We supply storage systems to warehouse builders, who fit our vehicles into their own installations.
We need a low-profile automated guided vehicle that drives under a storage rack, lifts it, carries it and sets it down.

1. Volume and cost: 200 a year, at a works cost of at most EUR 9,000 each.
2. Payload: 400 kg, with its centre up to 800 mm above the floor and 70 mm off the rack's middle.
3. Racks: square, with legs only at the corners, 700 mm clear between legs both ways, and the underside 280 mm above the floor. The vehicle must pass beneath with at least 20 mm to spare, and raise the feet at least 25 mm within 5 s.
4. It must turn on the spot beneath a raised rack while the rack keeps its heading, and be able to turn a full rack by a quarter within 3 s.
5. Travel: at least 1.7 m/s with a full rack in fenced zones, over ramps of 4 % and floor steps of 4 mm. Outside the fences, where people walk, our rule is 0.3 m/s. It must stop for obstacles there, and when touched.
6. If power fails, the rack stays up and the vehicle stands. One person must then be able to push it away on the level.
7. It finds its way by code labels on the floor, and checks each rack by a label at the middle of its underside.
8. It works 8 h on a charge and docks by itself. Our dock has two sprung poles, 36 mm apart and 49 mm above the floor, standing 20 mm proud.
9. Mass: at most 135 kg. The builders' fitters must reach battery and control with hand tools, with the vehicle on the floor.
10. Dry, dusty halls.
11. The maker is a sheet-metal and machining shop. No single tool may cost over EUR 8,000, and its tumbling drum takes pieces up to 300 mm.

## Design

**What the racks and loads ask**

Loaded, the vehicle weighs about 520 kg, or 5.1 kN. Taking 2 % rolling resistance, a 4 % ramp needs 306 N. Starting at 0.5 m/s² on the level needs 362 N, or 13.6 N m at each of two 150 mm wheels. The lift raises the rack and about 34 kg of its own parts, 4.3 kN.

**Design decisions**

1. **Cut the corners so that it turns between the legs.** The legs' inner corners lie 495 mm from the rack's middle. A plain rectangle of 813 x 606 mm reaches 507 mm and would hit them. With cut corners the bumper sweeps 434 mm, which leaves about 60 mm. The safety edges across the wheel covers make the vehicle 648 mm wide at mid-length, but sweep only 360 mm.

2. **Two drive wheels at mid-length, four castors.** The vehicle then turns about the rack's middle. Four steered wheels would also do it, but need more motors and drivers, against the cost aim.

3. **Let the payload press the drive wheels down.** Spring-loaded wheels lose. To give the loaded vehicle 2.2 kN of wheel load, the springs would lift the empty one, which weighs 1.2 kN, off its castors.
   - Each drive wheel shares a rocker with a rear castor, and the front castors share a beam. The chassis stands on three pins, so it stays steady on an uneven floor until an arm reaches its stop.
   - The rocker pins lie 125 mm behind the axle and the beam's pin 295 mm ahead, so the rockers take 295/420 of a centred load. The wheels take 163/288 of that, or 40 %. With the drives' own mass it is about 43 %.
   - Pins are 20 mm in bronze bushes. Rubber pads end the swing at 2.5 degrees for the rockers and 1.5 for the beam.
   - The rockers are S355 because their necks bend and twist: the wheel's middle stands 57 mm outboard of the rocker's.

4. **Wheel drives at 12:1.** A 400 W, 3,000 rpm servo gives 250 rpm and 1.96 m/s. At 15:1 the speed would be 1.57 m/s, too slow. Torque is 1.27 x 12 x 0.92 = 14 N m rated and 42 N m peak. The motor lies lengthwise ahead of a right-angle gearbox, whose own bearings carry the wheel.

5. **Four screws round an open middle.** A central ram is simpler, but it would stand where the floor camera and the rack camera must look.
   - The plate stands at 250 mm lowered and rises 60 mm. That leaves 30 mm to pass beneath and lifts the feet 30 mm.
   - The screws are Tr20 x 4. Their lead angle, atan(4/(18π)) = 4 degrees, holds the rack without power while the greased thread's friction stays above tan 4° x cos 15° = 0.07; the motor's spring brake backs it up. Ball screws run easier, but would leave the rack hanging on one brake, and cost more.
   - One belt and one 400 W servo turn all four, so they keep in step; four motors would cost more. The screws run at 3,000/10 x 30/40 = 225 rpm, or 15 mm/s.
   - The motor could give 8.4 kN at 35 % screw efficiency. The driver limits it to 5.5 kN rated, for the belt's sake.
   - Four rods in bronze bushes take side forces. Housings and guide towers are shut toward the floor against dust.

6. **A turntable with a hole through it.** A sealed four-point bearing of 146 mm bore takes load and tilt together and leaves the rack camera its view. The camera does not turn, so no slip ring is needed. A 200 W servo at 280:1 gives 64 degrees/s, and the drive is rated at 120 N m. A full rack 0.8 m square has about 45 kg m², so a quarter turn takes 1.4 + 0.4 = 1.8 s before friction.

7. **Steel below, aluminium above.** The chassis is a 7.94 mm S355 plate with 4.76 mm welded ribs. The top plate is 9.53 mm aluminium, 8.7 kg. In steel of the same thickness it would weigh 25 kg and put the vehicle over 135 kg.

8. **Shells without an expensive tool.** Injection moulds for two shells nearly 600 mm wide would exceed the tool limit. Vacuum-formed ABS needs a single-sided tool, and the shape gets 1.5 degrees of draft.

9. **Obstacle scanners, not safety-rated ones.** Allowing EUR 3,000 each, two rated scanners would take two thirds of the cost aim. Two obstacle scanners, four safety edges and a speed-monitoring safety relay are fitted instead. Full speed therefore stays inside the fences. Where people walk, this choice falls short; see item 5 of the check.

10. **Power.** A 51.2 V, 20 Ah lithium iron phosphate pack holds 1,024 Wh; the mean draw of 115 W takes 920 Wh in 8 h. It lies between the rear castors. The dock contacts sit at the middle of the rear end, above the bumper. A 24 V, 1.5 Ah lithium back-up battery for the wheel brakes stands on the base, under the front tray. It isn't charged.

11. **Cables that move.** Wheel-drive cables have slack for the rocker's swing, and the carriage's cables hang in loops for the stroke. Clips on rib and base keep them off the belt. No cable crosses the battery's lid.

**Making 200 a year**

- Base, ribs, skirts, trays and brackets: laser-cut, and bent where needed; no dies to pay for.
- Chassis: welded first. Then two lanes are milled 1 mm deep and the pilots bored in one set-up, so screws and guides stand true despite weld distortion.
- Rockers and beam: plasma-cut; bores, side faces and stop faces are machined.
- Carriage: laser-cut, with its bores and dowel seats milled from one side. Pivot seats and the bars across the wheel covers: milled. Top plate: routed.
- Wheel hubs, screws, nuts, pins, rods, housings and towers: turned. The wheel's tread is moulded onto its hub.
- Most small sheet pieces are tumbled. Skirts, fascia and wheel covers exceed 300 mm, so their edges are brushed at the bench before bending.
- Bought: motors, gearboxes, castors, slewing bearing, belt, pulleys, battery, scanners and electrics.

**Putting it together, and getting back in**

1. Weld, machine and coat the chassis; fit the bumpers.
2. Build rockers and beam with their seats, and set them on dowels.
3. Fit screw housings, guide towers, pulleys and fixed idler.
4. Wind the nuts onto the screws, pin the end caps, level the nuts, drop the belt over the screws, fit the lift drive, then the sliding idler, and tension.
5. Set the carriage on the nuts, run it through its stroke, then tighten the nuts' screws from above.
6. Fit back-up battery, trays, electrics, cables and battery; then fascia, wheel covers with their safety edges, shells, hub and plate.

For service the top plate comes off and either shell lifts straight up: the front one over the control, the rear one over the battery. To change the back-up battery, the fascia and the front tray come off too. The nuts are greased with the lift raised and nothing removed. Four M8 eye bolts in place of plate screws lift the vehicle.

**Check against the brief**

1. Volume: suited to 200 a year. Cost: not costed. One lift motor, plain screws, formed shells and obstacle scanners serve it. The scanners that item 5 asks for would leave only EUR 3,000 for all the rest, so the aim will hardly hold: may the vehicle cost more?
2. Payload: to be tested. Even with the load 900 mm high and 80 mm off, a wheel is estimated to lift first at 0.85 m/s² when speeding up, and at about 0.7 sideways in a curve taken while braking. The control speeds up at 0.5, but on slopes at 0.25, which with the 0.39 of a 4 % ramp makes 0.64. Cornering at 0.5 too would leave the second case little reserve. Braking down a 4 % ramp counts as 0.39 more ahead; with the pins 226 mm out and 420 mm apart, that takes 0.39 x 226/420 = 0.2 off the 0.7 and would leave none. With a full rack the control therefore corners at 0.3 at most, and takes ramps straight. That makes it 1 - √(0.3/0.5) = 23 % slower in curves. Whether 0.3 is low enough has to be found by tilt tests.
3. Rack: clearances met, 30 mm beneath, feet up 30 mm. Full stroke 4 s by calculation, to be tested.
4. Turning: clearance met, 60 mm to the legs. Quarter turn 1.8 s by calculation, to be tested.
5. Travel:
   - Speed met, 1.96 m/s.
   - Ramp: drive torque met, 11.5 N m per wheel against 14; grip and braking there with the load off centre are to be tested.
   - Steps to be tested. With the load centred, the front castors need about 0.77 kN of push and, with rolling resistance, a friction near 0.4. With it off centre, the vehicle takes a step only on the run. After a stop at a step, the control backs off and runs at it. The rocker's neck is the part to watch; its fatigue strength under these shocks must be calculated first.
   - Obstacles: missed where people walk. Touch: missed in part, at the ends of the bars across the wheel covers. The bumpers' edges alone would leave about 310 mm bare at each wheel cover, so another edge runs across each cover, on a bar that clears the wheel, which stands flush there. Gap, bar and edge take 3 + 5 + 13 = 21 of the 47 mm beside each leg and leave 26. But each bar ends square, about 22 mm outside the bumper's side, and that end feels nothing when the vehicle drives it against a foot. Each bar must end in a slope that its edge follows. From 0.3 m/s it stops in 0.11 m, but the edge gives only 10 mm, so it pushes on after a touch. The scanners carry no safety rating, which no builder's risk assessment can accept where people walk. Both must be safety-rated, so that the vehicle stands before it reaches anyone; they need more room in the shells. Their type, their seats and the shells round them have still to be worked out.
6. Power failure: holding is to be tested; the screws hold by their lead angle, and spring brakes hold the wheels. Pushing away: to be tested. The drivers open the brakes while a button is held, and a flat pack keeps a reserve for this. If the 24 V supply fails too, the drivers can't; a relay then falls back and lets the back-up battery feed both wheel brakes straight through that button. Allowing 8 W for each brake, its 24 x 1.5 = 36 Wh last about 2 h.
7. Labels: reading is to be tested; one camera looks down and one up, both on the centre line.
8. Runtime: missed once the pack has aged; to be tested with a new one, which has only a tenth in reserve. That is 13 W, and safety-rated scanners will draw part of it. Aged to the usual 80 %, the pack holds only 819 Wh, or 7.1 h, so a larger one must be fitted. Dock: the pads match the poles and lie 8 mm behind the bumper's nose; docking is to be tested.
9. Mass: estimated at 122 kg, to be weighed. Access: met with the turntable at zero; if it stands a quarter turn round, the zero flag in its hub can point aft and catch the rear shell by 7 mm. The hub's eight screws then come out too, and it lifts off with the flag.
10. Dust: to be tested. The gap under the plate is open, without bellows; how to shield the greased screws and the upward camera is to be settled before release.
11. Tools: not costed; the shells' forming tools and the tread's mould are to be priced. Drum: met; no piece over 300 mm goes into it.

One more point is open: at full swing the rear skirt is estimated to come within 2 mm of the floor, less than a 4 mm step. Skirt and bumper must sit higher.

I have not yet worked the safety-rated scanners and the bars' sloped ends under 5, the larger battery under 8, the shields against dust under 10 and the higher skirt and bumper into the model that follows. They hold up its release.

design.py (build123d, millimetres) builds the pieces and their assembly, and ends with product, the parts list, where each made piece names the folder of its shop programs. Its other words: bodies: what moves as one, the first standing still; joins: how the copies of a body hold; joints: a tree, each at 0 in the pose drawn; stops: copies that meet at the end of a range; couples: gears, screws, belts and cables; rolls: how it runs on the floor; cables: drawn only; order: each copy with the way it comes from, and how far; show: about six seconds of the product at work; along: threaded on before the wire is fixed; carries: the load of its use; yearly: how many are made in a year; spec: the ratings, loads, sizes and flows of such a product; drives: what moves each axis; tools: tool points with their payload. Part 1 of 5:

FILE: design.py
"""Low-profile lifting AGV, 400 kg: two drive wheels on rockers, four castors, a four-screw lift and a turntable.
X points forward, Y to the left, Z up; the origin lies on the floor between the drive wheels."""
import math
from functools import cache

from build123d import *


UP, DOWN = (Align.CENTER, Align.CENTER, Align.MIN), (Align.CENTER, Align.CENTER, Align.MAX)
SIDES = (1, -1)  # left, right
PITCH = {2.5: 0.45, 3: 0.5, 4: 0.7, 5: 0.8, 6: 1, 8: 1.25}  # ISO coarse threads
CLEAR = {2.5: 2.9, 3: 3.4, 4: 4.5, 5: 5.5, 6: 6.6, 8: 9}  # clearance holes
CORE = {2.5: 2.05, 3: 2.5, 4: 3.3, 5: 4.2, 6: 5, 8: 6.8}  # tap drills
CLINCH = {3: (4.2, 6.3, 1.5), 4: (5.4, 7.9, 2)}  # self-clinching nuts: hole, body, height
THIN, SHEET, STRIP, RIB_T, BASE_T, PAD_T = 1.52, 1.9, 3.04, 4.76, 7.94, 9.53  # stock gauges
EDGE = 0.5  # lead-in chamfers and broken edges
FACED, SLIP, K5 = 1, 0.03, 0.005  # what is milled off a seat after welding; play of a pilot or dowel; grip of a shaft in a ball bearing

# ---- Shells
CORNERS, CORNER_R = [(392, 146), (322, 270), (284, 288)], 21  # a quarter of the outline, at the shells' lower edge
SHELL_Z, SHELL_WALL, DRAFT, SEAM = 67, 3.3, 1.5, 10
DECK_Z, DECK_FALL, SHOULDER, SHOULDER_R = 194, 2, 8, 6  # the deck falls toward each end, in degrees
SADDLE_Z, SADDLE_X, SADDLE_Y, SADDLE_END, SADDLE_R, SADDLE_BLEND = 224, 68, 266, 205, 8, 4
FLARE_X, FLARE_Y = 130, 294  # the raised surround of the wheel cover
WELL_X, WELL_Y, WELL_R, WELL_DEEP = 146, 176, 24, 27  # opening for the carriage and the slewing ring
BAY_X, BAY_Y, BAY_R = 199, (-126, 156), 10  # and for the slewing drive
NIPPLE_WAY = (20, 186, 6)  # and for the grease nipples: width, end, corners
ARCH_R = 90  # wheel arch behind the cover
FLAP_GAP, FLAP_NOTCH_Z, FLAP_NOTCH_R = 1, 218, 5  # it runs on up behind the cover's flap, so that a shell lifts off past the covers
WINDOW_Z, WINDOW_X, WINDOW_R = 159, (288, 314), 9  # cut-out for the fascia: top, and where its slanted end begins and ends
SCREW_Z, SIDE_SCREW_X, END_SCREW_Y, FACET_SCREW = 76, (149, 260), (-119, -64, 64, 119), 6
SEAM_SCREW = (14, 225)
DECK_SCREW, DECK_POST = (334, 57), 34  # beside the scanner; the standoff under it
SHELL_HOLE = 4  # for M3, with room for the shell to grow in the warm
SCANNER_X, SCANNER_HOLE = 352, (53, 52, 10)  # length, width, cut corners
REAR_SCANNER_AT, REAR_SCANNER_HOLE = (-335, -158), (56, 38)  # a second scanner looks out of the right rear corner

# ---- Skirts, bumpers, fascia
SKIRT_IN, SKIRT_Z, SKIRT_TOP = 3.7, 13, 82  # its outer face lies so far inside the outline
SKIRT_END = (171, 152, 140)  # x of its end at the foot, at the shell's edge, and behind the shell
RAIL_T, RAIL_H, RAIL_Z, RAIL_END = 5, 14.287, 21.5, 156  # the flat rail, 9/16 inch high, that carries the safety edge
CONTACT_T = 13  # the safety edge, a hollow rubber D that gives by 10
RAIL_SCREW_X, RAIL_SCREW_Y = 215, 50
LEAD_X, LEAD_HOLE, LEAD_NOTCH = 240, 5, (10, 16)  # way for the strip's lead through rail, skirt and base, on the right
LEAD_BUSH = (3.4, 6.8, 0.8)  # lines that hole: bore, flange, its thickness
FASCIA_Z, FASCIA_TOP, FASCIA_BEND, FASCIA_END = 66, 157.5, 3, (-12.5, 14, 8)  # its slanted end, from the middle of the corner facet, and its top corner
PANEL_AT, PANEL_W, PANEL_Z, PANEL_TOP = 70, 128, 82.5, 157  # the panels' middle, back from the front corner
FITTING_Z, RECESS = 98.5, (122, 41, 14)
STOP_X, SOCKET_X, BUTTON_X = -45, (-14, 16), 45  # a second button on the left panel releases the brakes
STOP_HOLE, BUTTON_HOLE = 22.3, 19.2
REAR_STOP_AT, STOP_TAB, STOP_TAB_R, STOP_GAP = 34, 46, 6, 3  # a second stop button, on a tab of the skirt in the left rear corner
SOCKET, SOCKET_HOLE, SOCKET_SCREWS = (26, 31, 2), 24, [(-9.5, 12), (9.5, -12)]  # D-size flange and cut-out
LIGHT_Z, LIGHT, LIGHT_PROUD, LIGHT_RIM, LIGHT_RIM_T = 135.5, (119, 17), 1.2, 2, 2
LED_BOARD, LED_HOLES, LED_GAP, BOARD_T = (110, 30), [(-45, 10.5), (0, 10.5), (45, 10.5)], 8, 1.6
LED_BOARD_Z, LED_PLUG = 140.5, (22, 9)
SPEAKER_Z, SPEAKER_PITCH, SPEAKER_CUT = 103, 33, 37

# ---- Wheels and wheel covers
WHEEL_D, WHEEL_W, WHEEL_Y, WHEEL_TURN = 150, 40, 303, 20
AXLE_Z, RIM_D, WEB_T, DISH_D, FLANGE_D, WHEEL_PCD, DOWEL_D = WHEEL_D / 2, 135, 17, 112, 56, 40, 5
WHEEL_SPOT = (56, 0.5)  # turned recess round the screws
COVER_LIP, COVER_FOOT, COVER_KNEE = 16, (152, 41), (51, 184)
COVER_LEAN, COVER_TOP, COVER_RETURN = 39, 46, 5.3
COVER_FLAP = (SADDLE_Z - SHELL_WALL - COVER_KNEE[1] - THIN) / math.cos(math.radians(COVER_LEAN))
TONGUE, TONGUE_SCREW_Y = (8.5, 26.5), 250  # the flap runs on in the seam, and is screwed to the bridge there
COVER_GAP, COVER_PLAY = 3, 4  # round the wheel, and up and down for the rocker's swing
COVER_TAB, COVER_TAB_L, COVER_SCREW_X, COVER_SCREW_Y = (80, 146), 36, (100, 132), 272
BAR_T, BAR_GAP, BAR_CLEAR, BAR_Z = 8, 3, 82, 30  # the bar that carries a safety edge across the cover; it is milled back by the gap, so far to each side of the axle
BAR_SCREWS, BAR_LEAD = [(side * x, BAR_Z) for side in SIDES for x in (90, 140)], (-120, BAR_Z)  # in the cover's coordinates

# ---- Top plate and hub
TOP_Z, PLATE_T, PLATE_CORNERS, PLATE_R = 250, 9.53, [(375, 113), (293, 263)], (40, 55)
BORE_D, PLATE_PCD, PLATE_TURN, PLATE_RECESS = 203, 240, 22.5, (21, 5)
PLATE_EDGE, RECESS_EDGE = 1, 0.3  # chamfers on top: of outline and bore, and of the recesses
HUB_Z, HUB_D, HUB_BORE, HUB_SPIGOT = 224, 270, 197, 4
RING_SCREW_TURN, FLAG_D, FLAG_L, FLAG_DEEP, FLAG_DRILLED = 37.5, 8, 35, 17, 20

# ---- Chassis
BASE_Z = 25
BED = BASE_Z + BASE_T  # top of the base plate
LAND, LANE, LANE_R = BED - FACED, (271, 71), 31.5  # a milled lane on each side carries the screw housings and guide towers
SPACER_D, SPACER_H = 10, 5  # between the base and the wheel covers' feet
COVER_Z = BASE_Z - SPACER_H - THIN
WHEEL_NOTCH, CASTOR_HOLE_D, CAMERA_HOLE_D, PILOT_D, PILOT_H = (146, 258), 124, 72, 30, 6
RIB_Y, RIB_X, RIB_POST, TAB_L, TAB_H, TAB_PLAY, TAB_SLOT = 179, 208, (40, 212), 30, 6, 0.2, 5.6  # inner faces of the ribs
RIB_TABS_X, RIB_TABS_Y = (-175, 0, 160), (-70, 70)
POST_H = 110  # standoffs under the trays
TRAY_Z = BED + POST_H
TRAY_TOP = TRAY_Z + SHEET
BRIDGE_W, BRIDGE_END, BRIDGE_SCREWS = 44, 258, [(-11, 199), (11, 199)]

# ---- Suspension
# The chassis rests on three pins, and the drive wheels carry 43 % of the loaded weight. The rated 400 kg have their centre at most 900 above the floor
# and 80 from the lift's axis. The control speeds up at 0.5 m/s2 (0.25 on a slope of 5 %), brakes at 0.7 and corners at 0.5, or at 0.3 with a full rack; a stop then needs a friction
# of 0.19 with the load centred, and 0.36 with it 80 off. With it 80 off, a wheel would first lift at 0.85 m/s2 ahead and 1.25 in a curve; at rest, with it 150 off.
PIVOT_H, SWING, BEAM_SWING = 37, 2.5, 1.5  # pin above the base; degrees each way of a rocker, and of the beam
PIVOT_Z = BED + PIVOT_H
ROCKER_X, ROCKER_Y, BEAM_X, ARM_T = -125, 226, 295, 25.4
SPOT_D, BOSS_T = 36, 24.4  # each arm is spot-faced to this width under the bushes, whatever the plate measures
SEAT, SEAT_FOOT, SEAT_CHEEK, SEAT_HOLES = (96, 62, 56), 12, 44, (72, 44)
TOE_DOWEL, SEAT_DOWEL_PITCH = (6, 16), 52  # two in each seat and two in each gearbox set the wheels' toe
PIN_D, PIN_END, RUN = 20, 3, 0.03  # RUN: play of the pin in its bushes
BUSH_D, BUSH_L, BUSH_FLANGE, BUSH_FLANGE_T = 26, 15, 32, 3
SEAT_GAP = BOSS_T + 2 * BUSH_FLANGE_T + 0.4
CLIP_T, CLIP_GROOVE, CLIP_SLOT = 1.2, 19, 1.3  # DIN 471, 20 x 1.2
STOP_PAD, SOLE = (84, 24, 3), 39.4  # so far from the pin, an arm's sole meets the pad in its seat at the end of the swing
ROCKER_FOOT, FOOT_PAD_X = (58, 76), 92  # ahead of the pin: the rocker's foot, and the pad on the base that it meets
REAR_CASTOR, FRONT_CASTOR_Y = (-288, 176), 115
CASTOR_H, CASTOR_PLATE, CASTOR_PITCH, CASTOR_D, CASTOR_TRAIL, CASTOR_WHEEL_W = 102, (68, 88, 8), (50, 70), 75, 18, 20
PAD_RIM, PAD_REACH, CASTOR_BOSS = 1, 72, 20  # the rear pad reaches out under the rocker
GEAR_Y, GEAR_BODY, GEAR_BELOW, GEAR_ABOVE, GEAR_OFFSET, GEAR_INPUT = ROCKER_Y, (80, 70), 31, 43, 12, 75
GEAR_PITCH, GEAR_NOSE, GEAR_PILOT_H, FLANGE_T, GEAR_PAD_T = (56, 55), 76, 3, 14, PAD_T - FACED
GEAR_TOP, NECK_GAP, GEAR_RECESS = AXLE_Z + GEAR_ABOVE, 6, (PILOT_D + 0.4, GEAR_PILOT_H + 1)  # from the gearbox to the rocker's neck; room in the pad for its pilot
NECK_R, NECK_RELIEF, NOSE_H = 14, 12, 20  # the neck leans back to sweep round behind the pad and its weld; the rocker's depth at its nose

# ---- Servo motors (60 mm flange) and angle gearboxes
MOTOR_W, MOTOR_PILOT, MOTOR_PCD, MOTOR_FLANGE_T, SHAFT_D, MOTOR_SHAFT = 60, 50, 70, 7, 14, 30
BIG_MOTOR, SMALL_MOTOR, OUTLET = 130, 105, (12, 32, 22)  # lengths with brake and encoder; block for the two plugs
ANGLE_W, ANGLE_AXIS, ANGLE_PILOT, ANGLE_PCD, ANGLE_SHAFT, ANGLE_COLLAR = 65, 40, 40, 52, 35, 4  # a cube with a spiral bevel pair of 2:1
LIFT_INPUT, TURN_INPUT = 110, 123  # from its output axis to the motor, with one planetary stage ahead of it (5:1) and with two (4:1, 5:1)
KEY_L, KEYS = 20, {14: (5, 3, 2.3), 20: (6, 3.5, 2.8)}  # DIN 6885 A, by the shaft: width, depth in the shaft and in the hub
WHEEL_RATIO, LIFT_RATIO, TURN_RATIO = 12, 10, 40

# ---- Lift
STROKE, OVERRUN = 60, 1.5  # the hard stops lie so far beyond each end
LEAD, SCREW_D, SCREW_AT = 4, 20, (100, 140)  # Tr20 x 4 to ISO 2904, right-hand, greased
THREAD_TIP, THREAD_ANGLE, THREAD_H, RELIEF = 1.33, 30, 2.35, (15, 8)  # the roots are 15.3 and 20.7, and the flanks have 0.1 of play
CARRIAGE_TOP, CARRIAGE_T, CARRIAGE, CARRIAGE_R, CARRIAGE_HOLE = 188, 19.05, (264, 342), 28, 124
CARRIAGE_Z = CARRIAGE_TOP - CARRIAGE_T
NUT_D, NUT_L, NUT_FLANGE, NUT_FLANGE_T, NUT_PCD, NUT_RECESS = 36, 40, 52, 12, 42, (28, 5)
GREASE_D, GREASE_R, GREASE_DROP, GREASE_PLUG = 2.5, 19.5, 8.5, 3  # grease goes from a nipple in the carriage's edge down into the nut's flange, and across to the thread
NIPPLE_THREAD = (7, 12)  # with the lift up, the nipples stand above the shells
NUT_FLOAT = 5.8  # the carriage's holes for a nut's screws: the nut has no pilot, and finds its own screw's axis
HOUSING_D, HOUSING_H, HOUSING_FOOT, FOOT_T, HOUSING_PCD, HOUSING_WELL, HOUSING_FLOOR = 45, 38, 69, 8, 57, 29, 1
JOURNAL_RELIEF = (14.5, 1.6)  # the undercut at a screw's collar: its diameter and width
BALL_BEARING, BEARING_CORNER, BEARING_Z, COLLAR_D = (15, 35, 11), 0.6, 11, 22  # two sealed 7202 B, back to back; the lower one above the lane
END_WASHER, END_THREAD = (8.4, 21, 4), (18, 21)  # DIN 7349; an M8 screw draws it and both inner rings against the collar
BORE_CLIP = (37, 1.5, 1.6)  # DIN 472, 35 x 1.5: groove, ring, slot
SCREW_TOP = CARRIAGE_Z - NUT_RECESS[1] + STROKE + OVERRUN
CAP_D, CAP_T, CAP_BORE, CAP_PIN, CAP_WAY = 27, 10, 14, (4, 24), 30  # CAP_WAY: the carriage lifts off over the caps
BELT_Z, BELT_PITCH, BELT_W, BELT_TEETH, BELT_BACK, BELT_LAND = 83, 5, 15, 248, 1.17, 0.57  # HTD 5M, 1240 long
SCREW_TEETH, DRIVE_TEETH, PULLEY_FACE, PULLEY_RIM, PULLEY_HUB = 40, 30, 17, 1.5, 8
PULLEY_Z, PULLEY_TOP = BELT_Z - PULLEY_FACE / 2 - PULLEY_RIM, BELT_Z + PULLEY_FACE / 2 + PULLEY_RIM + PULLEY_HUB
IDLER_D, IDLER_W, IDLER_POST_D, DRIVE_Y = 36, 20, 19, -65  # the left idler is fixed, the right one stands on a slide
SLIDE_HUB, SLIDE_ARM, SLIDE_ENDS, SLIDE_SLOTS, SLIDE_PLAY, SLIDE_SLOT_W = 13, (-47, -7), (-62, 26), (-30, -51), 10, 7  # its screws lie clear of carriage and drive
JACK_Y, JACK_L, JACK_THREAD = 19, 25, 12  # a set screw in the slide bears on the rear rib, and tensions the belt
SCREW_R, DRIVE_R, IDLER_R = SCREW_TEETH * BELT_PITCH / math.tau, DRIVE_TEETH * BELT_PITCH / math.tau, IDLER_D / 2 + BELT_BACK
IDLER_X = -SCREW_AT[0] - SCREW_R - IDLER_R
DRIVE_X = IDLER_X - ((BELT_TEETH - SCREW_TEETH) * BELT_PITCH - 4 * sum(SCREW_AT) - (math.pi - 2) * (IDLER_R + DRIVE_R)) / 2
MOUNT_Z, MOUNT_W, MOUNT_END, MOUNT_LEG, MOUNT_SCREWS = 102.5, 90, (32, 26), 45, [(y, z) for y in (-35, 35) for z in (64, 82)]
GUIDE_AT, ROD_D, ROD_L, ROD_SPIGOT, PRESS, ROD_RUN = (33, 135), 20, 132, (16, 18), 0.04, 0.1
TOWER_D, TOWER_FOOT, TOWER_PCD, TOWER_BORE, TOWER_SEAT, GUIDE_BUSH_L, BUFFER_T = 36, 56, 46, 22, 62, 20, 5
TOWER_H, TOWER_FLOOR, VENT_D, VENT_Z = CARRIAGE_Z - OVERRUN - BUFFER_T - LAND, 1.5, 3, 14
LIMIT_Y, LIMIT_Z, LIMIT_W, LIMIT_SCREWS, SENSOR_D, SENSE = -84, 64, 34, [(-8, -66), (8, -66)], 8, 1.5
VANE_Y, VANE_X, VANE_SCREWS = -104, (15, 43), [(22, -92), (36, -92)]

# ---- Turntable
MODULE, RING_TEETH, PINION_TEETH, BACKLASH, PINION_ANGLE = 2, 140, 20, 0.1, -30
RING_BORE, RING_SPLIT, RING_LAND, INNER_PCD, INNER_H, RING_LIFT, RING_FACE = 146, 205, 260, 172, 35, 3, 22
RING_DOWEL_D, RING_DOWEL_TURN, TURN_LEAN = 8, 22.5, -6  # the slewing drive is set askew, so that its motor passes the front left nut
RING_DOWEL_L, RING_DOWEL_SLOT = 24, 10  # both are pressed into the ring; one finds a hole in the carriage, the other a slot that points at that hole
PINION_HUB, PINION_Z, PINION_FACE, PINION_RECESS = 28, 191.5, 22, 20
STEADY, STEADY_SPLIT, STEADY_Z = (25, 37, 7), 28.8, PINION_Z + PINION_FACE + 1  # a 6805 in the guard takes 70 % of the tooth force
PINION_AT = tuple(MODULE * (RING_TEETH + PINION_TEETH) / 2 * f(math.radians(PINION_ANGLE)) for f in (math.cos, math.sin))
GUARD_R, GUARD_H, GUARD_GAP, GUARD_FLATS, GUARD_RELIEF = 38, 36, 2.5, (22, 15), (33, 1)  # flats toward the ring: of its roof, and of its wall
GUARD_PCD, GUARD_SCREW_TURNS, GUARD_DOWEL_TURNS, GUARD_SINK = 60, (105, 15, -75), (45, -45), (10, 6)
ZERO_AT, FLAG_Z = (0, 148.5), 232
CAMERA, CAMERA_PITCH, LENS_D = (40, 40, 26), 30, 26
CAMERA_TRAY_D, CAMERA_POST, CAMERA_POST_R = 145, 10, 67.5
STAND_H, STAND_W, STAND_SPAN, STAND_FOOT = 42, 44, 84, 20

# ---- Electrics
BATTERY, BATTERY_X, STRAP_X, STRAP_W, STRAP_FOOT = (154, 216, 133), -293, (-229, -357), 20, 17
FOAM, FOAM_Y, FOAM_GAP = (STRAP_W, 40, 5), 80, 3.3  # pads under the straps, squeezed by a third
CHOCK, CHOCK_X, CHOCK_Y, CUSHION_H = (40, 9), BATTERY_X - BATTERY[0] / 2 - 0.5 - RIB_T, 60, 96  # the battery lies between two chocks and two rubber pads
CHARGE, CHARGE_Z, CHARGE_BOX, CHARGE_SCREWS = (96, 28, 8), 49, (52, 18, 13), 82
CHARGE_POLES, POLE_D = [(-18, 0), (18, 0)], 8
DRIVER, DRIVER_AT, DRIVER_PITCH = (104, 50, 24), (150, 228), (92, 60)
FRONT_POSTS, REAR_POSTS = [(87, 270), (272, 268), (366, 70)], [(-87, 270), (-226, 270), (-371, 140)]
FRONT_TRAY = [(204, 177), (78, 177), (78, 278), (281, 278), (CORNERS[0][0] - SKIRT_IN - 0.8, 100)]  # its left half; the nose backs the fascia
REAR_TRAY = [(-78, 177), (-78, 278), (-280, 278), (-314, 261), (-379, 146), (-379, 133), (-204, 133), (-204, 177)]
GROMMET_AT, GROMMET = [(244, 243), (335, 112)], (30, 25, 35, 2.2, 0.6)  # hole, bore, flange, its thickness, barb
P_CLIP, P_CLIP_SCREW, P_CLIP_END = (10, 10, 1.2), 13, 18  # bore, width, wall
BASE_CLIPS, RIB_CLIPS_X, RIB_CLIP_Z = [((70, 70), 90), ((185.5, -130), 180)], (0, 140), 120  # they hold the carriage's cables, and keep them off the belt
COMPUTER, COMPUTER_AT = (80, 84, 28), (270, 94)
IO_BOARD, IO_AT, IO_PITCH, IO_GAP = (90, 110), (266, -133), (80, 100), 8
IO_PLUGS = {"battery": (-27, -46), "backup": (-14, -46), "supply": (0, -46), "right drivers": (21, -46), "right light": (37, -16), "button": (37, 0),  # from the board's middle
            "speaker": (37, 16), "release": (37, 30), "computer": (24, 46), "left light": (4, 46), "switch": (-12, 46), "relay": (-27, 46),
            "left drivers": (-37, 33), "zero": (-37, 14), "low limit": (-37, -1), "high limit": (-37, -16)}
RELAY, RELAY_AT = (45, 100, 115), (237, -12)  # it stands on the base plate, its terminals above the tray
RELAY_ROWS, RELAY_PITCH, RELAY_PLUG = 28, 8, (10, 92, 5)  # a row of plugs along each side of its top
SWITCH, SWITCH_AT = (50, 50, 23), (258, 184)
CONVERTER, CONVERTER_AT = (50, 70, 26), (-270, -188)
BREAKER, BREAKER_AT, BREAKER_HOLE = (38, 51, 20), (-329, 191), 25  # its rocker is reached through a hole in the left rear corner
BREAKER_TURN = math.degrees(math.atan2(CORNERS[0][0] - CORNERS[1][0], CORNERS[0][1] - CORNERS[1][1]))
CONTACTOR, CONTACTOR_AT = (40, 34, 30), (-266, 194)
PRECHARGE, PRECHARGE_AT = (20, 26, 14), (-225, 158)
BLOCK, BLOCK_AT = (34, 24, 24), (-250, 250)
CHOPPER, CHOPPER_AT = (46, 76, 30), (-172, 116)  # on the base plate, which takes its heat
BACKUP, BACKUP_AT, BACKUP_LEAD = (74, 40, 40), (264, -204), (252, -200)  # on the base plate too; its lead goes straight up through the front tray
EAR, EAR_T = 10, 2  # mounting ears of the bought boxes
SCANNER, SCANNER_Z, SCANNER_HEAD, SCANNER_TOP = (48, 46, 25), 151, (8, 32), 211  # body; head's offset and diameter
CRADLE_H, CRADLE_PITCH, CRADLE_SCREW_Z = 27, 26, 14


# ======== Helpers
def polar(r, count, turn=0, at=(0, 0)):
    return [(at[0] + r * math.cos(a), at[1] + r * math.sin(a)) for a in (math.radians(turn + 360 * k / count) for k in range(count))]


def rectangle(dx, dy, at=(0, 0)):
    return [(at[0] + i * dx / 2, at[1] + j * dy / 2) for i, j in ((-1, -1), (1, -1), (1, 1), (-1, 1))]


def both(points):
    """The points on the left, then their mirror images on the right."""
    return [(x, side * y) for side in SIDES for x, y in points]


def aim(point, way, x=None):
    """A place at point whose z axis points along way."""
    return Location(Plane(point, x_dir=x, z_dir=way))


def figure(points, radius=0):
    """A polygon; a corner given as (x, y, r) is rounded by its own radius."""
    with BuildSketch(mode=Mode.PRIVATE) as sketch:
        flat = [p[:2] for p in points]
        Polygon(*(flat if sum(a[0] * b[1] - a[1] * b[0] for a, b in zip(flat, flat[1:] + flat[:1])) > 0 else flat[::-1]), align=None)
        for x, y, r in ((*p, radius)[:3] for p in points):
            if r:
                fillet(sketch.vertices().sort_by_distance((x, y, 0))[0], r)
    return sketch.sketch


def turned(profile):
    """The body that a half section of (radius, z) corners makes about Z."""
    with BuildPart(mode=Mode.PRIVATE) as body:
        with BuildSketch(Plane.XZ):
            add(figure(profile))
        revolve(axis=Axis.Z)
    return body.part


def ring(bore, outside, high, edge=0):
    a, b = bore / 2, outside / 2
    return turned([(a + edge, 0), (b - edge, 0), (b, edge), (b, high - edge), (b - edge, high), (a + edge, high), (a, high - edge), (a, edge)] if edge else [(a, 0), (b, 0), (b, high), (a, high)])


def bore(places, d, deep):
    """Holes in the part being built, from each place down its z axis."""
    with Locations(*places):
        Cylinder(d / 2, deep, align=DOWN, mode=Mode.SUBTRACT)


def blind(places, d, deep, drilled):
    """Blind tapped holes: the thread, and the tap drill's hole with its point beyond it."""
    r = CORE[d] / 2
    tool = turned([(0, 0), (d / 2, 0), (d / 2, -deep), (r, -deep), (r, -drilled), (0, -drilled - 0.6 * r)])
    with Locations(*places):
        add(tool, mode=Mode.SUBTRACT)


def level(points, z):
    return [(x, y, z) for x, y in points]


def under(points, z):
    return [aim((x, y, z), (0, 0, -1)) for x, y in points]


def fold(plane, a, b, angle, t, r):
    """Bends sheet that lies on plane along its edge a to b, with the flange to the left of that line; a positive angle folds up.
    Adds the bend to the part being built, and gives the flange's plane: x along the edge from a, y outward."""
    start, end = plane.from_local_coords(a), plane.from_local_coords(b)
    edge = Plane(start, x_dir=end - start, z_dir=plane.z_dir)
    height, long = t + r if angle > 0 else -r, (end - start).length
    face = Face(Wire.make_polygon([edge.from_local_coords(p) for p in ((0, 0, 0), (long, 0, 0), (long, 0, t), (0, 0, t))]))
    revolve(face, Axis(edge.from_local_coords((0, 0, height)), edge.x_dir * (1 if angle > 0 else -1)), abs(angle))
    return Plane(edge.location * Pos(0, 0, height) * Rot(angle, 0, 0) * Pos(0, 0, -height))


def leg(plane, wide, long, t, r=3):
    """A plain flange with round corners on a plane that fold() gave."""
    extrude(plane * figure([(0, 0), (wide, 0), (wide, long, r), (0, long, r)]), t)


def walls(inset):
    """The left front quarter of the outline, moved inward: its corners, and the outward normals of its four walls."""
    line = [Vector(CORNERS[0][0], 0), *map(Vector, CORNERS), Vector(0, CORNERS[-1][1])]
    normals = [(b - a).normalized().cross(Vector(0, 0, 1)) for a, b in zip(line, line[1:])]
    return [p - (m + n) * (inset / (1 + m.dot(n))) for p, m, n in zip(line[1:], normals, normals[1:])], normals


def outline(inset, start, nose=None):
    """One end's outline from x = start on, moved inward; nose: another radius for the two corners of the end face."""
    corners = [(p.X, p.Y, nose if nose and not k else CORNER_R - inset) for k, p in enumerate(walls(inset)[0])]
    left = [*corners, (start, corners[-1][1])]
    return figure(left + [(p[0], -p[1], *p[2:]) for p in left[::-1]])


def on_wall(wall, side, along, z, inset):
    """A place on the outline with z outward and y up. wall 0: the end, along = y; 1: the cut corner, back from its front edge;
    2: the facet, forward from its middle; 3: the side, along = x."""
    corners, normals = walls(0)
    n = normals[wall]
    back = Vector(-n.Y, n.X)
    p = [Vector(corners[0].X, along), corners[0] + back * along, (corners[1] + corners[2]) / 2 - back * along, Vector(along, corners[2].Y)][wall] - n * inset
    return aim((p.X, side * p.Y, z), (n.X, side * n.Y, 0), (-side * n.Y, n.X, 0))


def involute(teeth):
    """A spur gear's outline, a tooth on +x."""
    pitch = MODULE * teeth / 2
    base, root, tip = pitch * math.cos(math.radians(20)), pitch - 1.25 * MODULE, pitch + MODULE
    inv = lambda r: math.tan(a := math.acos(min(base / r, 1))) - a
    half = lambda r: (math.pi * MODULE / 2 - BACKLASH) / (2 * pitch) + inv(pitch) - inv(r)
    at = lambda r, a: (r * math.cos(a), r * math.sin(a))
    low, edges = max(base, root), []
    for k in range(teeth):
        a, b = math.tau * k / teeth, math.tau * (k + 1) / teeth
        for way in SIDES:
            edges.append(Edge.make_three_point_arc(*(at(r, a + way * half(r)) for r in (low, pitch, tip))))
            if low > root:
                edges.append(Edge.make_line(at(root, a + way * half(low)), at(low, a + way * half(low))))
        edges += [Edge.make_line(at(tip, a - half(tip)), at(tip, a + half(tip))), Edge.make_line(at(root, a + half(low)), at(root, b - half(low)))]
    face = Face(Wire(edges))
    return face if face.normal_at().Z > 0 else -face


def ears(size, at=(0, 0), along="y"):
    """The two screw holes of a bought box."""
    return [(at[0], at[1] + side * (size[1] + EAR) / 2) if along == "y" else (at[0] + side * (size[0] + EAR) / 2, at[1]) for side in SIDES]


def key_slot(d, z):
    """The closed keyway on +x of a shaft about Z, its middle at z."""
    wide, deep, _ = KEYS[d]
    with BuildPart(mode=Mode.PRIVATE) as slot:
        with BuildSketch(Plane.YZ.offset(d / 2 - deep)):
            with Locations((0, z)):
                SlotOverall(KEY_L, wide, rotation=90)
        extrude(amount=wide)
    return slot.part


# ======== Skin
SHELL_SCREWS = [on_wall(3, side, x, SCREW_Z, SKIRT_IN) for side in SIDES for x in SIDE_SCREW_X]
END_SCREWS = [on_wall(0, 1, y, SCREW_Z, SKIRT_IN) for y in END_SCREW_Y]
FASCIA_SCREWS = END_SCREWS + [on_wall(2, side, FACET_SCREW, SCREW_Z, SKIRT_IN) for side in SIDES]
RAIL_SCREWS = [on_wall(wall, side, along, RAIL_Z, SKIRT_IN) for side in SIDES for wall, along in ((0, RAIL_SCREW_Y), (1, PANEL_AT), (3, RAIL_SCREW_X))]
CHARGE_AT = on_wall(0, 1, 0, CHARGE_Z, SKIRT_IN)
CHARGE_HOLES = [CHARGE_AT * Pos(side * CHARGE_SCREWS / 2, 0) for side in SIDES]
PANELS = [on_wall(1, side, PANEL_AT, 0, SKIRT_IN) for side in SIDES]  # left: speaker; right: controls
LEADS = [on_wall(3, side, LEAD_X, RAIL_Z, SKIRT_IN) for side in SIDES]
BREAKER_AXIS = Pos(*BREAKER_AT, TRAY_TOP + BREAKER[2] / 2) * Rot(0, 0, BREAKER_TURN) * aim((0, 0, 0), (1, 0, 0), (0, 1, 0))
BREAKER_MOUTH = Rot(0, 0, 180) * BREAKER_AXIS * Pos(0, 0, BREAKER[0] / 2 + 13)  # as the rear shell lies on its tool
REAR_STOP, REAR_SCANNER = on_wall(1, -1, REAR_STOP_AT, FITTING_Z, SKIRT_IN), Pos(*[-v for v in REAR_SCANNER_AT]) * Rot(0, 0, 180 - BREAKER_TURN)  # likewise
DECK_SCREW_Z = DECK_Z - (DECK_SCREW[0] - 3) * math.tan(math.radians(DECK_FALL))  # under the rear edge of the head


def creases(part, edges):
    """Those of the edges at which two faces meet at an angle."""
    normals = lambda e: [f.normal_at(e @ 0.5) for f in part.faces() if any(e.is_same(x) for x in f.edges())]
    return [e for e in edges if (n := normals(e))[0].get_angle(n[1]) > 10]


@cache
def shell_body(wall):
    """One end of the body as a solid, so far under the skin; it runs on past the seam and the lower edge."""
    past, low, lean = -40, SHELL_Z - 12, math.tan(math.radians(DRAFT))
    face = lambda point, normal: Plane(point, z_dir=normal).offset(-wall)
    shown = lambda e: e.center().X > past / 2 and e.center().Z > low + 1
    with BuildPart() as tub:
        extrude(Pos(0, 0, low) * outline(wall - (SHELL_Z - low) * lean, past), DECK_Z - low + 10, taper=DRAFT)
        split(bisect_by=face((0, 0, DECK_Z), (math.tan(math.radians(DECK_FALL)), 0, 1)), keep=Keep.BOTTOM)
        chamfer(tub.faces().sort_by(Axis.Z)[-1].edges().filter_by(shown), SHOULDER - (2 - math.sqrt(2)) * wall)
        fillet(creases(tub.part, tub.edges().filter_by(lambda e: shown(e) and e.bounding_box().min.Z > WINDOW_Z)), SHOULDER_R - wall)
    with BuildPart() as saddle:
        with Locations((past, 0, low)):
            Box(CORNERS[0][0], 2 * WHEEL_Y, SADDLE_Z - wall - low, align=(Align.MIN, Align.CENTER, Align.MIN))
        for (x, y, z), (i, j, k) in [((0, FLARE_Y, SHELL_Z), (0, 1, lean)), ((0, SADDLE_Y, SADDLE_Z), (0, 8, 5)),  # side, and its slope behind the cover's flap
                                     ((SADDLE_X, SADDLE_Y, SADDLE_Z), (1, 1, 1)), ((FLARE_X, FLARE_Y, SHELL_Z), (0.32, 1, 0.25))]:  # flank; bevel beside the cover
            for side in SIDES:
                split(bisect_by=face((x, side * y, z), (i, side * j, k)), keep=Keep.BOTTOM)
        split(bisect_by=face((SADDLE_END, 0, SADDLE_Z), (1, 0, 0.8)), keep=Keep.BOTTOM)
        fillet(saddle.edges().filter_by(shown), SADDLE_R - wall)
    with BuildPart() as body:
        add(tub.part)
        add(saddle.part)
        fillet(body.edges(Select.NEW).filter_by(shown), SADDLE_BLEND + wall)
    return body.part


def well(front):
    """The opening under the top plate, seen from above."""
    (wide, end, r), x = NIPPLE_WAY, SCREW_AT[0]
    left = [(-SEAM, WELL_Y), (x - wide / 2, WELL_Y), (x - wide / 2, end, r), (x + wide / 2, end, r), (x + wide / 2, WELL_Y), (WELL_X, WELL_Y, BAY_R)]
    bay = [(WELL_X, BAY_Y[1], BAY_R / 2), (BAY_X, BAY_Y[1], BAY_R), (BAY_X, BAY_Y[0], WELL_R), (WELL_X, BAY_Y[0], BAY_R)]
    return figure(left + (bay if front else []) + [(p[0], -p[1], *p[2:]) for p in left[::-1]])


FLAP_NOTCH = [(COVER_KNEE[0] + FLAP_GAP, AXLE_Z), (COVER_KNEE[0] + FLAP_GAP, COVER_KNEE[1]), (COVER_TOP + 2 * FLAP_GAP, FLAP_NOTCH_Z, FLAP_NOTCH_R), (0, FLAP_NOTCH_Z), (0, AXLE_Z)]
STOP_TAB_TOP = FITTING_Z + STOP_TAB / 2
STOP_NOTCH = [((REAR_STOP * Pos(side * (STOP_TAB / 2 + STOP_GAP), 0, SKIRT_IN / 2)).position.Y, z, r)
              for side, z, r in ((-1, SHELL_Z - 1, 0), (-1, STOP_TAB_TOP + STOP_GAP, STOP_TAB_R), (1, STOP_TAB_TOP + STOP_GAP, STOP_TAB_R), (1, SHELL_Z - 1, 0))]  # seen from the end


def window():
    """The front shell's cut-out for the fascia, seen from the side."""
    far, (foot, top) = CORNERS[0][0] + 20, WINDOW_X
    return figure([(foot - (top - foot) * 20 / (WINDOW_Z - SHELL_Z), SHELL_Z - 20), (far, SHELL_Z - 20), (far, WINDOW_Z), (top, WINDOW_Z, WINDOW_R)])


def scanner_hole(front):
    """Seen from above. The rear one passes only the scanner's head and spine"""
    if not front:
        return REAR_SCANNER * SlotOverall(*REAR_SCANNER_HOLE, mode=Mode.PRIVATE)
    long, wide, cut = SCANNER_HOLE
    left = [(SCANNER_X - long / 2, wide / 2), (SCANNER_X + long / 2 - cut / 2, wide / 2), (SCANNER_X + long / 2, wide / 2 - cut / 2)]
    return figure(left + [(x, -y) for x, y in left[::-1]], 3.5)


@cache
def shell(front):
    opening = scanner_hole(front)
    with BuildPart() as cover:
        add(shell_body(0))
        add(shell_body(SHELL_WALL), mode=Mode.SUBTRACT)
        with Locations((SEAM / 2, 0, SHELL_Z)):
            Box(2 * CORNERS[0][0], 4 * WHEEL_Y, TOP_Z, align=(Align.MIN, Align.CENTER, Align.MIN), mode=Mode.INTERSECT)
        extrude(Pos(0, 0, SADDLE_Z + 1) * well(front), -WELL_DEEP - 1, mode=Mode.SUBTRACT)
        extrude(Pos(0, 0, DECK_Z) * opening, -25, mode=Mode.SUBTRACT)
        with Locations((0, 0, AXLE_Z)):
            Cylinder(ARCH_R, 4 * WHEEL_Y, rotation=(90, 0, 0), mode=Mode.SUBTRACT)
        extrude(Plane.XZ * figure(FLAP_NOTCH), WHEEL_Y, both=True, mode=Mode.SUBTRACT)
        bore(level(both([SEAM_SCREW]), SADDLE_Z + 1), SHELL_HOLE, 10)
        bore([p * Pos(0, 0, 10) for p in SHELL_SCREWS + ([] if front else END_SCREWS)], SHELL_HOLE, 12)
        if front:
            extrude(Plane.XZ * window(), WHEEL_Y, both=True, mode=Mode.SUBTRACT)
            bore(level(both([DECK_SCREW]), DECK_SCREW_Z + 1), SHELL_HOLE, 6)
        else:
            bore([BREAKER_MOUTH], BREAKER_HOLE, 8)
            extrude(Plane.YZ.offset(CORNERS[0][0]) * figure(STOP_NOTCH), CORNERS[1][0] - CORNERS[0][0], mode=Mode.SUBTRACT)
    return cover.part


def make_front_shell():
    return shell(True)


def make_rear_shell():
    return shell(False)


def band(inset, thick, start, low, top, nose=None):
    """A wall that follows one end's outline, from inset to inset + thick."""
    return extrude(Pos(0, 0, low) * (outline(inset, start, nose and nose + thick) - outline(inset + thick, start - 1, nose)), top - low)


def skirt(front):
    foot, waist, end = SKIRT_END
    with BuildPart() as wall:
        band(SKIRT_IN, SHEET, end, SKIRT_Z, SKIRT_TOP)
        extrude(Plane.XZ * figure([(0, SKIRT_Z), (foot, SKIRT_Z), (waist, SHELL_Z + 2), (0, SHELL_Z + 2)]), WHEEL_Y, both=True, mode=Mode.SUBTRACT)
        bore(SHELL_SCREWS + (FASCIA_SCREWS if front else END_SCREWS), CLINCH[3][0], SHEET)
        bore(RAIL_SCREWS, CLEAR[3], SHEET)
        bore(LEADS[1:] if front else LEADS[:1], LEAD_HOLE, SHEET)
        if not front:
            half, root = STOP_TAB / 2, SKIRT_TOP - FITTING_Z - 1
            extrude(REAR_STOP * figure([(-half, root), (half, root), (half, half, STOP_TAB_R), (-half, half, STOP_TAB_R)]), -SHEET)
            bore([REAR_STOP], STOP_HOLE, SHEET)
            extrude(CHARGE_AT * figure(rectangle(CHARGE_BOX[0] + 1, CHARGE_BOX[1] + 1), 2), -SHEET, mode=Mode.SUBTRACT)
            bore(CHARGE_HOLES, CLINCH[4][0], SHEET)
    return wall.part


def make_front_skirt():
    return skirt(True)


def make_rear_skirt():
    return skirt(False)


RAIL_FACE = SKIRT_IN - RAIL_T


def rail_line(inset):
    """The corners of a line round one end, so far inside the outline, from the bumper's right end to its left."""
    corners = [(p.X, p.Y) for p in walls(inset)[0]]
    left = [*corners, (RAIL_END, corners[-1][1])]
    return [(x, -y) for x, y in left[::-1]] + left


def make_bumper_rail():
    with BuildPart() as rail:
        band(RAIL_FACE, RAIL_T, RAIL_END, RAIL_Z - RAIL_H / 2, RAIL_Z + RAIL_H / 2)
        for places, d in ((RAIL_SCREWS, 3), (LEADS, LEAD_HOLE)):
            bore([p * Pos(0, 0, RAIL_T) for p in places], d, RAIL_T)
    return rail.part


def make_contact_strip():
    """Drawn solid, without its air chamber and contacts"""
    line, half = rail_line(RAIL_FACE), RAIL_H / 2
    with BuildPart() as strip:
        with BuildLine():
            FilletPolyline(*level(line, RAIL_Z), radius=CORNER_R - RAIL_FACE)
        with BuildSketch(Plane((*line[0], RAIL_Z), x_dir=(0, 1, 0), z_dir=(1, 0, 0))):
            with Locations((half - CONTACT_T, 0)):
                Circle(half)
                Rectangle(CONTACT_T - half, RAIL_H, align=(Align.MIN, Align.CENTER))
            Rectangle(RAIL_H, RAIL_H, align=(Align.MIN, Align.CENTER), mode=Mode.SUBTRACT)
        sweep()
    return strip.part


def make_lead_bush():
    """The flange's seat on z = 0, the sleeve toward -Z."""
    (inside, flange), t = (d / 2 for d in LEAD_BUSH[:2]), LEAD_BUSH[2]
    with BuildPart() as bush:
        add(turned([(inside, -RAIL_T), (LEAD_HOLE / 2 - 0.3, -RAIL_T), (LEAD_HOLE / 2, 1 - RAIL_T), (LEAD_HOLE / 2, 0), (flange, 0), (flange, t), (inside, t)]))
    return bush.part


def make_fascia():
    (foot, top, corner), low, high = FASCIA_END, FASCIA_Z, FASCIA_TOP
    with BuildPart() as fascia:
        band(SKIRT_IN - THIN, THIN, CORNERS[2][0] - 10, low, high, FASCIA_BEND)
        for side in SIDES:
            end = figure([(-side * x, z, r) for x, z, r in [(-40, low - 1, 0), (foot, low - 1, 0), (foot, low, 0), (top, high, corner), (top + corner, high, 0), (top + corner, high + 1, 0), (-40, high + 1, 0)]])
            extrude(on_wall(2, side, 0, 0, SKIRT_IN) * end, 12, both=True, mode=Mode.SUBTRACT)
        for panel in PANELS:
            with BuildSketch(Plane(panel)):
                with Locations((0, LIGHT_Z)):
                    SlotOverall(LIGHT[0] + 0.8, LIGHT[1] + 0.8)
                with Locations((0, FITTING_Z if panel is PANELS[1] else SPEAKER_Z - 1)):
                    RectangleRounded(*RECESS) if panel is PANELS[1] else RectangleRounded(RECESS[0], RECESS[1] + 4, 4)
            extrude(amount=THIN, mode=Mode.SUBTRACT)
        bore([p * Pos(0, 0, THIN) for p in FASCIA_SCREWS], SHELL_HOLE, THIN)
    return fascia.part


LED_POSTS = [(x, LED_BOARD_Z + y) for x, y in LED_HOLES]
SOCKET_HOLES = [(x + i, FITTING_Z + j) for x in SOCKET_X for i, j in SOCKET_SCREWS]
SPEAKER_HOLES = rectangle(SPEAKER_PITCH, SPEAKER_PITCH, (0, SPEAKER_Z))


def corner_panel(holes):
    """A plate behind the fascia's cut corner; x along the wall, y the height, the outer face on z = 0."""
    with BuildPart() as panel:
        with BuildSketch():
            with Locations((0, (PANEL_Z + PANEL_TOP) / 2)):
                RectangleRounded(PANEL_W, PANEL_TOP - PANEL_Z, 2)
            with Locations((0, LIGHT_Z)):
                SlotOverall(LIGHT[0] + 0.4, LIGHT[1] + 0.4, mode=Mode.SUBTRACT)
        extrude(amount=-THIN)
        for points, d in [(LED_POSTS, 4.2), *holes]:
            bore(level(points, 0), d, THIN)
    return panel.part


def make_control_panel():
    return corner_panel([([(STOP_X, FITTING_Z)], STOP_HOLE), ([(x, FITTING_Z) for x in SOCKET_X], SOCKET_HOLE), ([(BUTTON_X, FITTING_Z)], BUTTON_HOLE), (SOCKET_HOLES, 2.5)])


def make_speaker_panel():
    grille = [(0, SPEAKER_Z), *polar(6.5, 6, 0, (0, SPEAKER_Z)), *polar(13, 12, 0, (0, SPEAKER_Z))]
    return corner_panel([(grille, 4), (SPEAKER_HOLES, CLEAR[3]), ([(BUTTON_X, FITTING_Z)], BUTTON_HOLE)])


LIGHT_T = LIGHT_RIM_T + 2 * THIN + LIGHT_PROUD


def make_light_bar():
    with BuildPart() as lens:
        with BuildSketch():
            SlotOverall(LIGHT[0] + 2 * LIGHT_RIM, LIGHT[1] + 2 * LIGHT_RIM)
        extrude(amount=LIGHT_RIM_T)
        with BuildSketch():
            SlotOverall(*LIGHT)
        extrude(amount=LIGHT_T)
        chamfer(lens.edges().group_by(Axis.Z)[-1], 0.8)
    return lens.part


def make_wheel_cover():
    """x along the vehicle, y the height, the outer face on z = 0."""
    (foot_x, foot_z), (knee_x, knee_z), bend = COVER_FOOT, COVER_KNEE, 2 * THIN
    flat = Plane.XY.offset(-THIN)
    slant = Vector(knee_x - foot_x, knee_z - foot_z).normalized()
    inward = Vector(-slant.Y, slant.X)
    a, b = Vector(foot_x, foot_z) + slant * 3, Vector(knee_x, knee_z) - slant * 6
    taper = Vector(COVER_TOP - knee_x, COVER_FLAP).normalized()
    across, c, d = Vector(-taper.Y, taper.X), Vector(knee_x, 0) + taper * 3, Vector(COVER_TOP, COVER_FLAP) - taper * 9
    near, far = COVER_TAB
    right = [(near - 2, COVER_LIP), (near - 2, COVER_Z + bend + 1), (near, COVER_Z + bend + 1), (near, COVER_Z + bend), (foot_x, COVER_Z + bend), (foot_x, foot_z),
             *[(p.X, p.Y) for p in (a, a + inward * bend, b + inward * bend, b)], (knee_x, knee_z)]
    with BuildPart() as cover:
        with BuildSketch(flat):
            add(figure(right + [(-x, z) for x, z in right[::-1]]))
            with Locations((0, AXLE_Z)):
                SlotCenterToCenter(2 * COVER_PLAY, WHEEL_D + 2 * COVER_GAP, rotation=90, mode=Mode.SUBTRACT)
        extrude(amount=THIN)
        flap = fold(flat, (-knee_x, knee_z), (knee_x, knee_z), -COVER_LEAN, THIN, THIN)
        edge = [(knee_x, 0), *[(p.X, p.Y) for p in (c, c + across * bend, d + across * bend, d)], (COVER_TOP, COVER_FLAP, 7)]  # the flap's, from its middle
        extrude(flap * figure([(knee_x + side * x, *rest) for side in SIDES for x, *rest in edge[::side]]), THIN)
        leg(fold(flap, *[(knee_x - side * TONGUE[0] / 2, COVER_FLAP) for side in SIDES], COVER_LEAN - 90, THIN, THIN), *TONGUE, THIN)
        bore([aim((0, SADDLE_Z - SHELL_WALL + THIN, TONGUE_SCREW_Y - WHEEL_Y), (0, 1, 0))], SHELL_HOLE, THIN)
        for side in SIDES:
            ends = [(side * p.X, p.Y) for p in (b + inward * bend - slant * 2, a + inward * bend + slant * 2)][::side]
            leg(fold(flat, *ends, -90, THIN, THIN), (b - a).length - 4, COVER_RETURN, THIN, 1)
            ends = [(knee_x + side * p.X, p.Y) for p in (d + across * bend - taper * 2, c + across * bend + taper * 2)][::side]
            leg(fold(flap, *ends, -90, THIN, THIN), (d - c).length - 4, COVER_RETURN, THIN, 1)
            ends = [(side * x, COVER_Z + bend) for x in (far, near)][::side]
            leg(fold(flat, *ends, -90, THIN, THIN), far - near, COVER_TAB_L, THIN)
        bore([aim((side * x, COVER_Z, COVER_SCREW_Y - WHEEL_Y), (0, -1, 0)) for side in SIDES for x in COVER_SCREW_X], CLEAR[4], THIN)
        bore(level(BAR_SCREWS, 0), CLEAR[3], THIN)
        bore(level([BAR_LEAD], 0), LEAD_HOLE, THIN)
    return cover.part


def make_side_bar():
    """Carries a safety edge across a wheel cover, and is drawn in the cover's coordinates."""
    with BuildPart() as bar:
        extrude(figure(rectangle(2 * RAIL_END, RAIL_H, (0, BAR_Z))), BAR_T)
        with Locations((0, BAR_Z, 0)):
            Box(2 * BAR_CLEAR, RAIL_H, BAR_GAP, align=UP, mode=Mode.SUBTRACT)
        bore(level(BAR_SCREWS, BAR_T), 3, BAR_T)
        bore(level([BAR_LEAD], BAR_T), LEAD_HOLE, BAR_T)
    return bar.part


def make_side_strip():
    """The safety edge on that bar, drawn solid like the bumpers'."""
    half = RAIL_H / 2
    with BuildPart() as strip:
        with BuildSketch(Plane.YZ):
            with Locations((BAR_Z, BAR_T + CONTACT_T - half)):
                Circle(half)
                Rectangle(RAIL_H, CONTACT_T - half, align=(Align.CENTER, Align.MAX))
            with Locations((BAR_Z, BAR_T)):
                Rectangle(RAIL_H, RAIL_H, align=(Align.CENTER, Align.MAX), mode=Mode.SUBTRACT)
        extrude(amount=RAIL_END, both=True)
    return strip.part


def plate_outline():
    quarter = [(*p, r) for p, r in zip(PLATE_CORNERS, PLATE_R)]
    half = quarter + [(-x, y, r) for x, y, r in quarter[::-1]]
    return figure(half + [(-x, -y, r) for x, y, r in half])


PLATE_SCREWS, RING_SCREWS = polar(PLATE_PCD / 2, 8, PLATE_TURN), polar(PLATE_PCD / 2, 8, RING_SCREW_TURN)


def make_top_plate():
    with BuildPart() as plate:
        extrude(plate_outline(), PLATE_T)
        Cylinder(BORE_D / 2, PLATE_T, align=UP, mode=Mode.SUBTRACT)
        chamfer(plate.edges().group_by(Axis.Z)[-1], PLATE_EDGE)
        chamfer(plate.edges().group_by(Axis.Z)[0], EDGE)
        with Locations(*level(PLATE_SCREWS, PLATE_T)):
            CounterBoreHole(CLEAR[8] / 2, PLATE_RECESS[0] / 2, PLATE_RECESS[1])
        chamfer(plate.edges(Select.LAST).group_by(Axis.Z)[-1], RECESS_EDGE)
    return plate.part


HUB_H, HUB_SKIRT, HUB_RECESS = TOP_Z - PLATE_T - HUB_Z, 3, (14.5, 8.6)

HUB_OUTSIDE = [(BORE_D / 2 - 0.2 - EDGE, HUB_H + HUB_SPIGOT), (BORE_D / 2 - 0.2, HUB_H + HUB_SPIGOT - EDGE), (BORE_D / 2 - 0.2, HUB_H), (HUB_D / 2 - EDGE, HUB_H), (HUB_D / 2, HUB_H - EDGE),
               (HUB_D / 2, EDGE - HUB_SKIRT), (HUB_D / 2 - EDGE, -HUB_SKIRT)]
HUB_INSIDE = [(RING_LAND / 2 + 0.05 + EDGE, -HUB_SKIRT), (RING_LAND / 2 + 0.05, EDGE - HUB_SKIRT), (RING_LAND / 2 + 0.05, 0), (HUB_BORE / 2 + EDGE, 0), (HUB_BORE / 2, EDGE),
              (HUB_BORE / 2, HUB_H + HUB_SPIGOT - EDGE), (HUB_BORE / 2 + EDGE, HUB_H + HUB_SPIGOT)]
FLAG_HOLE = aim((0, HUB_D / 2, FLAG_Z - HUB_Z), (0, 1, 0))


def make_hub():
    with BuildPart() as hub:
        add(turned(HUB_OUTSIDE + HUB_INSIDE))
        bore(level(PLATE_SCREWS, HUB_H), 8, HUB_H)
        with Locations(*level(RING_SCREWS, HUB_H)):
            CounterBoreHole(CLEAR[8] / 2, HUB_RECESS[0] / 2, HUB_RECESS[1])
        bore([FLAG_HOLE], FLAG_D, FLAG_DRILLED)
    return hub.part


GROOVES, GROOVE = (9, 27), (4, 2)  # these hold the tread sideways
PEG_D, PEG_DEEP = 8, 6  # and it fills twelve drilled pockets, which carry 42 N m at 1 MPa
PEGS = [Rot(0, 0, 30 * k) * aim((RIM_D / 2, 0, WHEEL_W / 2), (1, 0, 0)) for k in range(12)]
WHEEL_RECESS, WHEEL_SINK = 3, (11, 6.5)
WHEEL_SCREWS, WHEEL_DOWELS = polar(WHEEL_PCD / 2, 6), polar(WHEEL_PCD / 2, 2, 30)
WHEEL_RIM = [(RIM_D / 2, 0), *[p for z in GROOVES for p in ((RIM_D / 2, z), (RIM_D / 2 - GROOVE[1], z), (RIM_D / 2 - GROOVE[1], z + GROOVE[0]), (RIM_D / 2, z + GROOVE[0]))], (RIM_D / 2, WHEEL_W)]
WHEEL_DISH = [(DISH_D / 2 + 1, 0), (DISH_D / 2, 1), (DISH_D / 2, WHEEL_W - WEB_T), (FLANGE_D / 2 + 0.02 + EDGE, WHEEL_W - WEB_T), (FLANGE_D / 2 + 0.02, WHEEL_W - WEB_T + EDGE), (FLANGE_D / 2 + 0.02, WHEEL_W - WEB_T + WHEEL_RECESS), (0, WHEEL_W - WEB_T + WHEEL_RECESS)]


def peg():
    return turned([(0, 1), (PEG_D / 2, 1), (PEG_D / 2, 0.3 * PEG_D - PEG_DEEP), (0, -PEG_DEEP)])


def make_wheel_hub():
    """The open side on z = 0, the face on top."""
    with BuildPart() as hub:
        add(turned(WHEEL_RIM + [(0, WHEEL_W)] + WHEEL_DISH[::-1]))
        bore([(0, 0, WHEEL_W)], *WHEEL_SPOT)
        with Locations(*level(WHEEL_SCREWS, WHEEL_W)):
            CounterBoreHole(CLEAR[6] / 2, WHEEL_SINK[0] / 2, WHEEL_SINK[1])
        bore(level(WHEEL_DOWELS, WHEEL_W), DOWEL_D + SLIP, WEB_T)
        with Locations(*PEGS):
            add(peg(), mode=Mode.SUBTRACT)
    return hub.part


def make_tread():
    with BuildPart() as tread:
        add(turned(WHEEL_RIM + [(WHEEL_D / 2 - 0.4, WHEEL_W, 1.5), (WHEEL_D / 2, WHEEL_W / 2 + 2), (WHEEL_D / 2, WHEEL_W / 2 - 2), (WHEEL_D / 2 - 0.4, 0, 1.5)]))
        with Locations(*PEGS):
            add(peg())
    return tread.part


# ======== Chassis
STATIONS, GUIDES = rectangle(2 * SCREW_AT[0], 2 * SCREW_AT[1]), rectangle(2 * GUIDE_AT[0], 2 * GUIDE_AT[1])
IDLERS = [(IDLER_X, DRIVE_Y + side * (IDLER_R + DRIVE_R)) for side in SIDES]
CASTORS = both([REAR_CASTOR]) + both([(BEAM_X, FRONT_CASTOR_Y)])
SEAT_SCREWS = [p for at in both([(ROCKER_X, ROCKER_Y)]) for p in rectangle(*SEAT_HOLES, at)] + rectangle(*SEAT_HOLES[::-1], (BEAM_X, 0))
SEAT_PINS = polar(SEAT_DOWEL_PITCH / 2, 2)
SEAT_DOWELS = [(x + i, y + j) for x, y in both([(ROCKER_X, ROCKER_Y)]) for i, j in SEAT_PINS] + polar(SEAT_DOWEL_PITCH / 2, 2, 90, (BEAM_X, 0))
HOUSING_SCREWS = [p for at in STATIONS for p in polar(HOUSING_PCD / 2, 4, 45, at)]
TOWER_SCREWS = [p for at in GUIDES for p in polar(TOWER_PCD / 2, 4, 45, at)]
SLIDE_SCREWS = [(IDLER_X + sum(SLIDE_ARM) / 2, IDLERS[1][1] + dy) for dy in SLIDE_SLOTS]
BASE_UNIT_SCREWS = ears(CHOPPER, CHOPPER_AT, "x") + ears(RELAY, RELAY_AT) + ears(BACKUP, BACKUP_AT, "x")
STAND_SCREWS = rectangle(STAND_SPAN + STAND_FOOT + 6, STAND_W / 2)
STRAP_SCREWS = both([(x, BATTERY[1] / 2 + 13.5) for x in STRAP_X])
POSTS = both(FRONT_POSTS) + both(REAR_POSTS)
COVER_SCREWS = both([(side * x, COVER_SCREW_Y) for side in SIDES for x in COVER_SCREW_X])
P_CLIPS = [Pos(*at, BED) * Rot(0, 0, turn) for at, turn in BASE_CLIPS] + [aim((x, -RIB_Y, RIB_CLIP_Z), (0, 1, 0), (0, 0, 1)) for x in RIB_CLIPS_X]
RIB_TAPS = [(x, z - BED) for x, z in BRIDGE_SCREWS + [(x, RIB_CLIP_Z + P_CLIP_SCREW) for x in RIB_CLIPS_X]]
BASE_TAPS = {8: SEAT_SCREWS + IDLERS[:1], 6: HOUSING_SCREWS + SLIDE_SCREWS, 5: TOWER_SCREWS + STAND_SCREWS + LIMIT_SCREWS + STRAP_SCREWS + POSTS,
             4: COVER_SCREWS + BASE_UNIT_SCREWS + [polar(P_CLIP_SCREW, 1, turn, at)[0] for at, turn in BASE_CLIPS]}


def base_outline():
    with BuildSketch(mode=Mode.PRIVATE) as sketch:
        add(outline(SKIRT_IN + SHEET, 0))
        mirror(about=Plane.YZ)
        with Locations(*both([(0, WHEEL_NOTCH[1] + 20)])):
            RectangleRounded(WHEEL_NOTCH[0], 40, 4, mode=Mode.SUBTRACT)
        with Locations(*[(side * LEAD_X, SKIRT_IN + SHEET - CORNERS[-1][1]) for side in SIDES]):
            RectangleRounded(LEAD_NOTCH[0], 2 * LEAD_NOTCH[1], 4, mode=Mode.SUBTRACT)
        with Locations(*CASTORS):
            Circle(CASTOR_HOLE_D / 2, mode=Mode.SUBTRACT)
        Circle(CAMERA_HOLE_D / 2, mode=Mode.SUBTRACT)
        across = [(side * (RIB_X + RIB_T / 2), y) for side in SIDES for y in RIB_TABS_Y] + both([(CHOCK_X + RIB_T / 2, CHOCK_Y)])
        with Locations(*both([(x, RIB_Y + RIB_T / 2) for x in RIB_TABS_X]), *[Location(p, 90) for p in across]):
            Rectangle(TAB_L + 2 * TAB_PLAY, TAB_SLOT, mode=Mode.SUBTRACT)
    return sketch.sketch


def base_rims(face):
    """The edges that a hand meets from below: the outline, and the openings for castors and camera."""
    return [face.outer_wire(), *[w for w in face.inner_wires() if w.edges().filter_by(GeomType.CIRCLE)]]
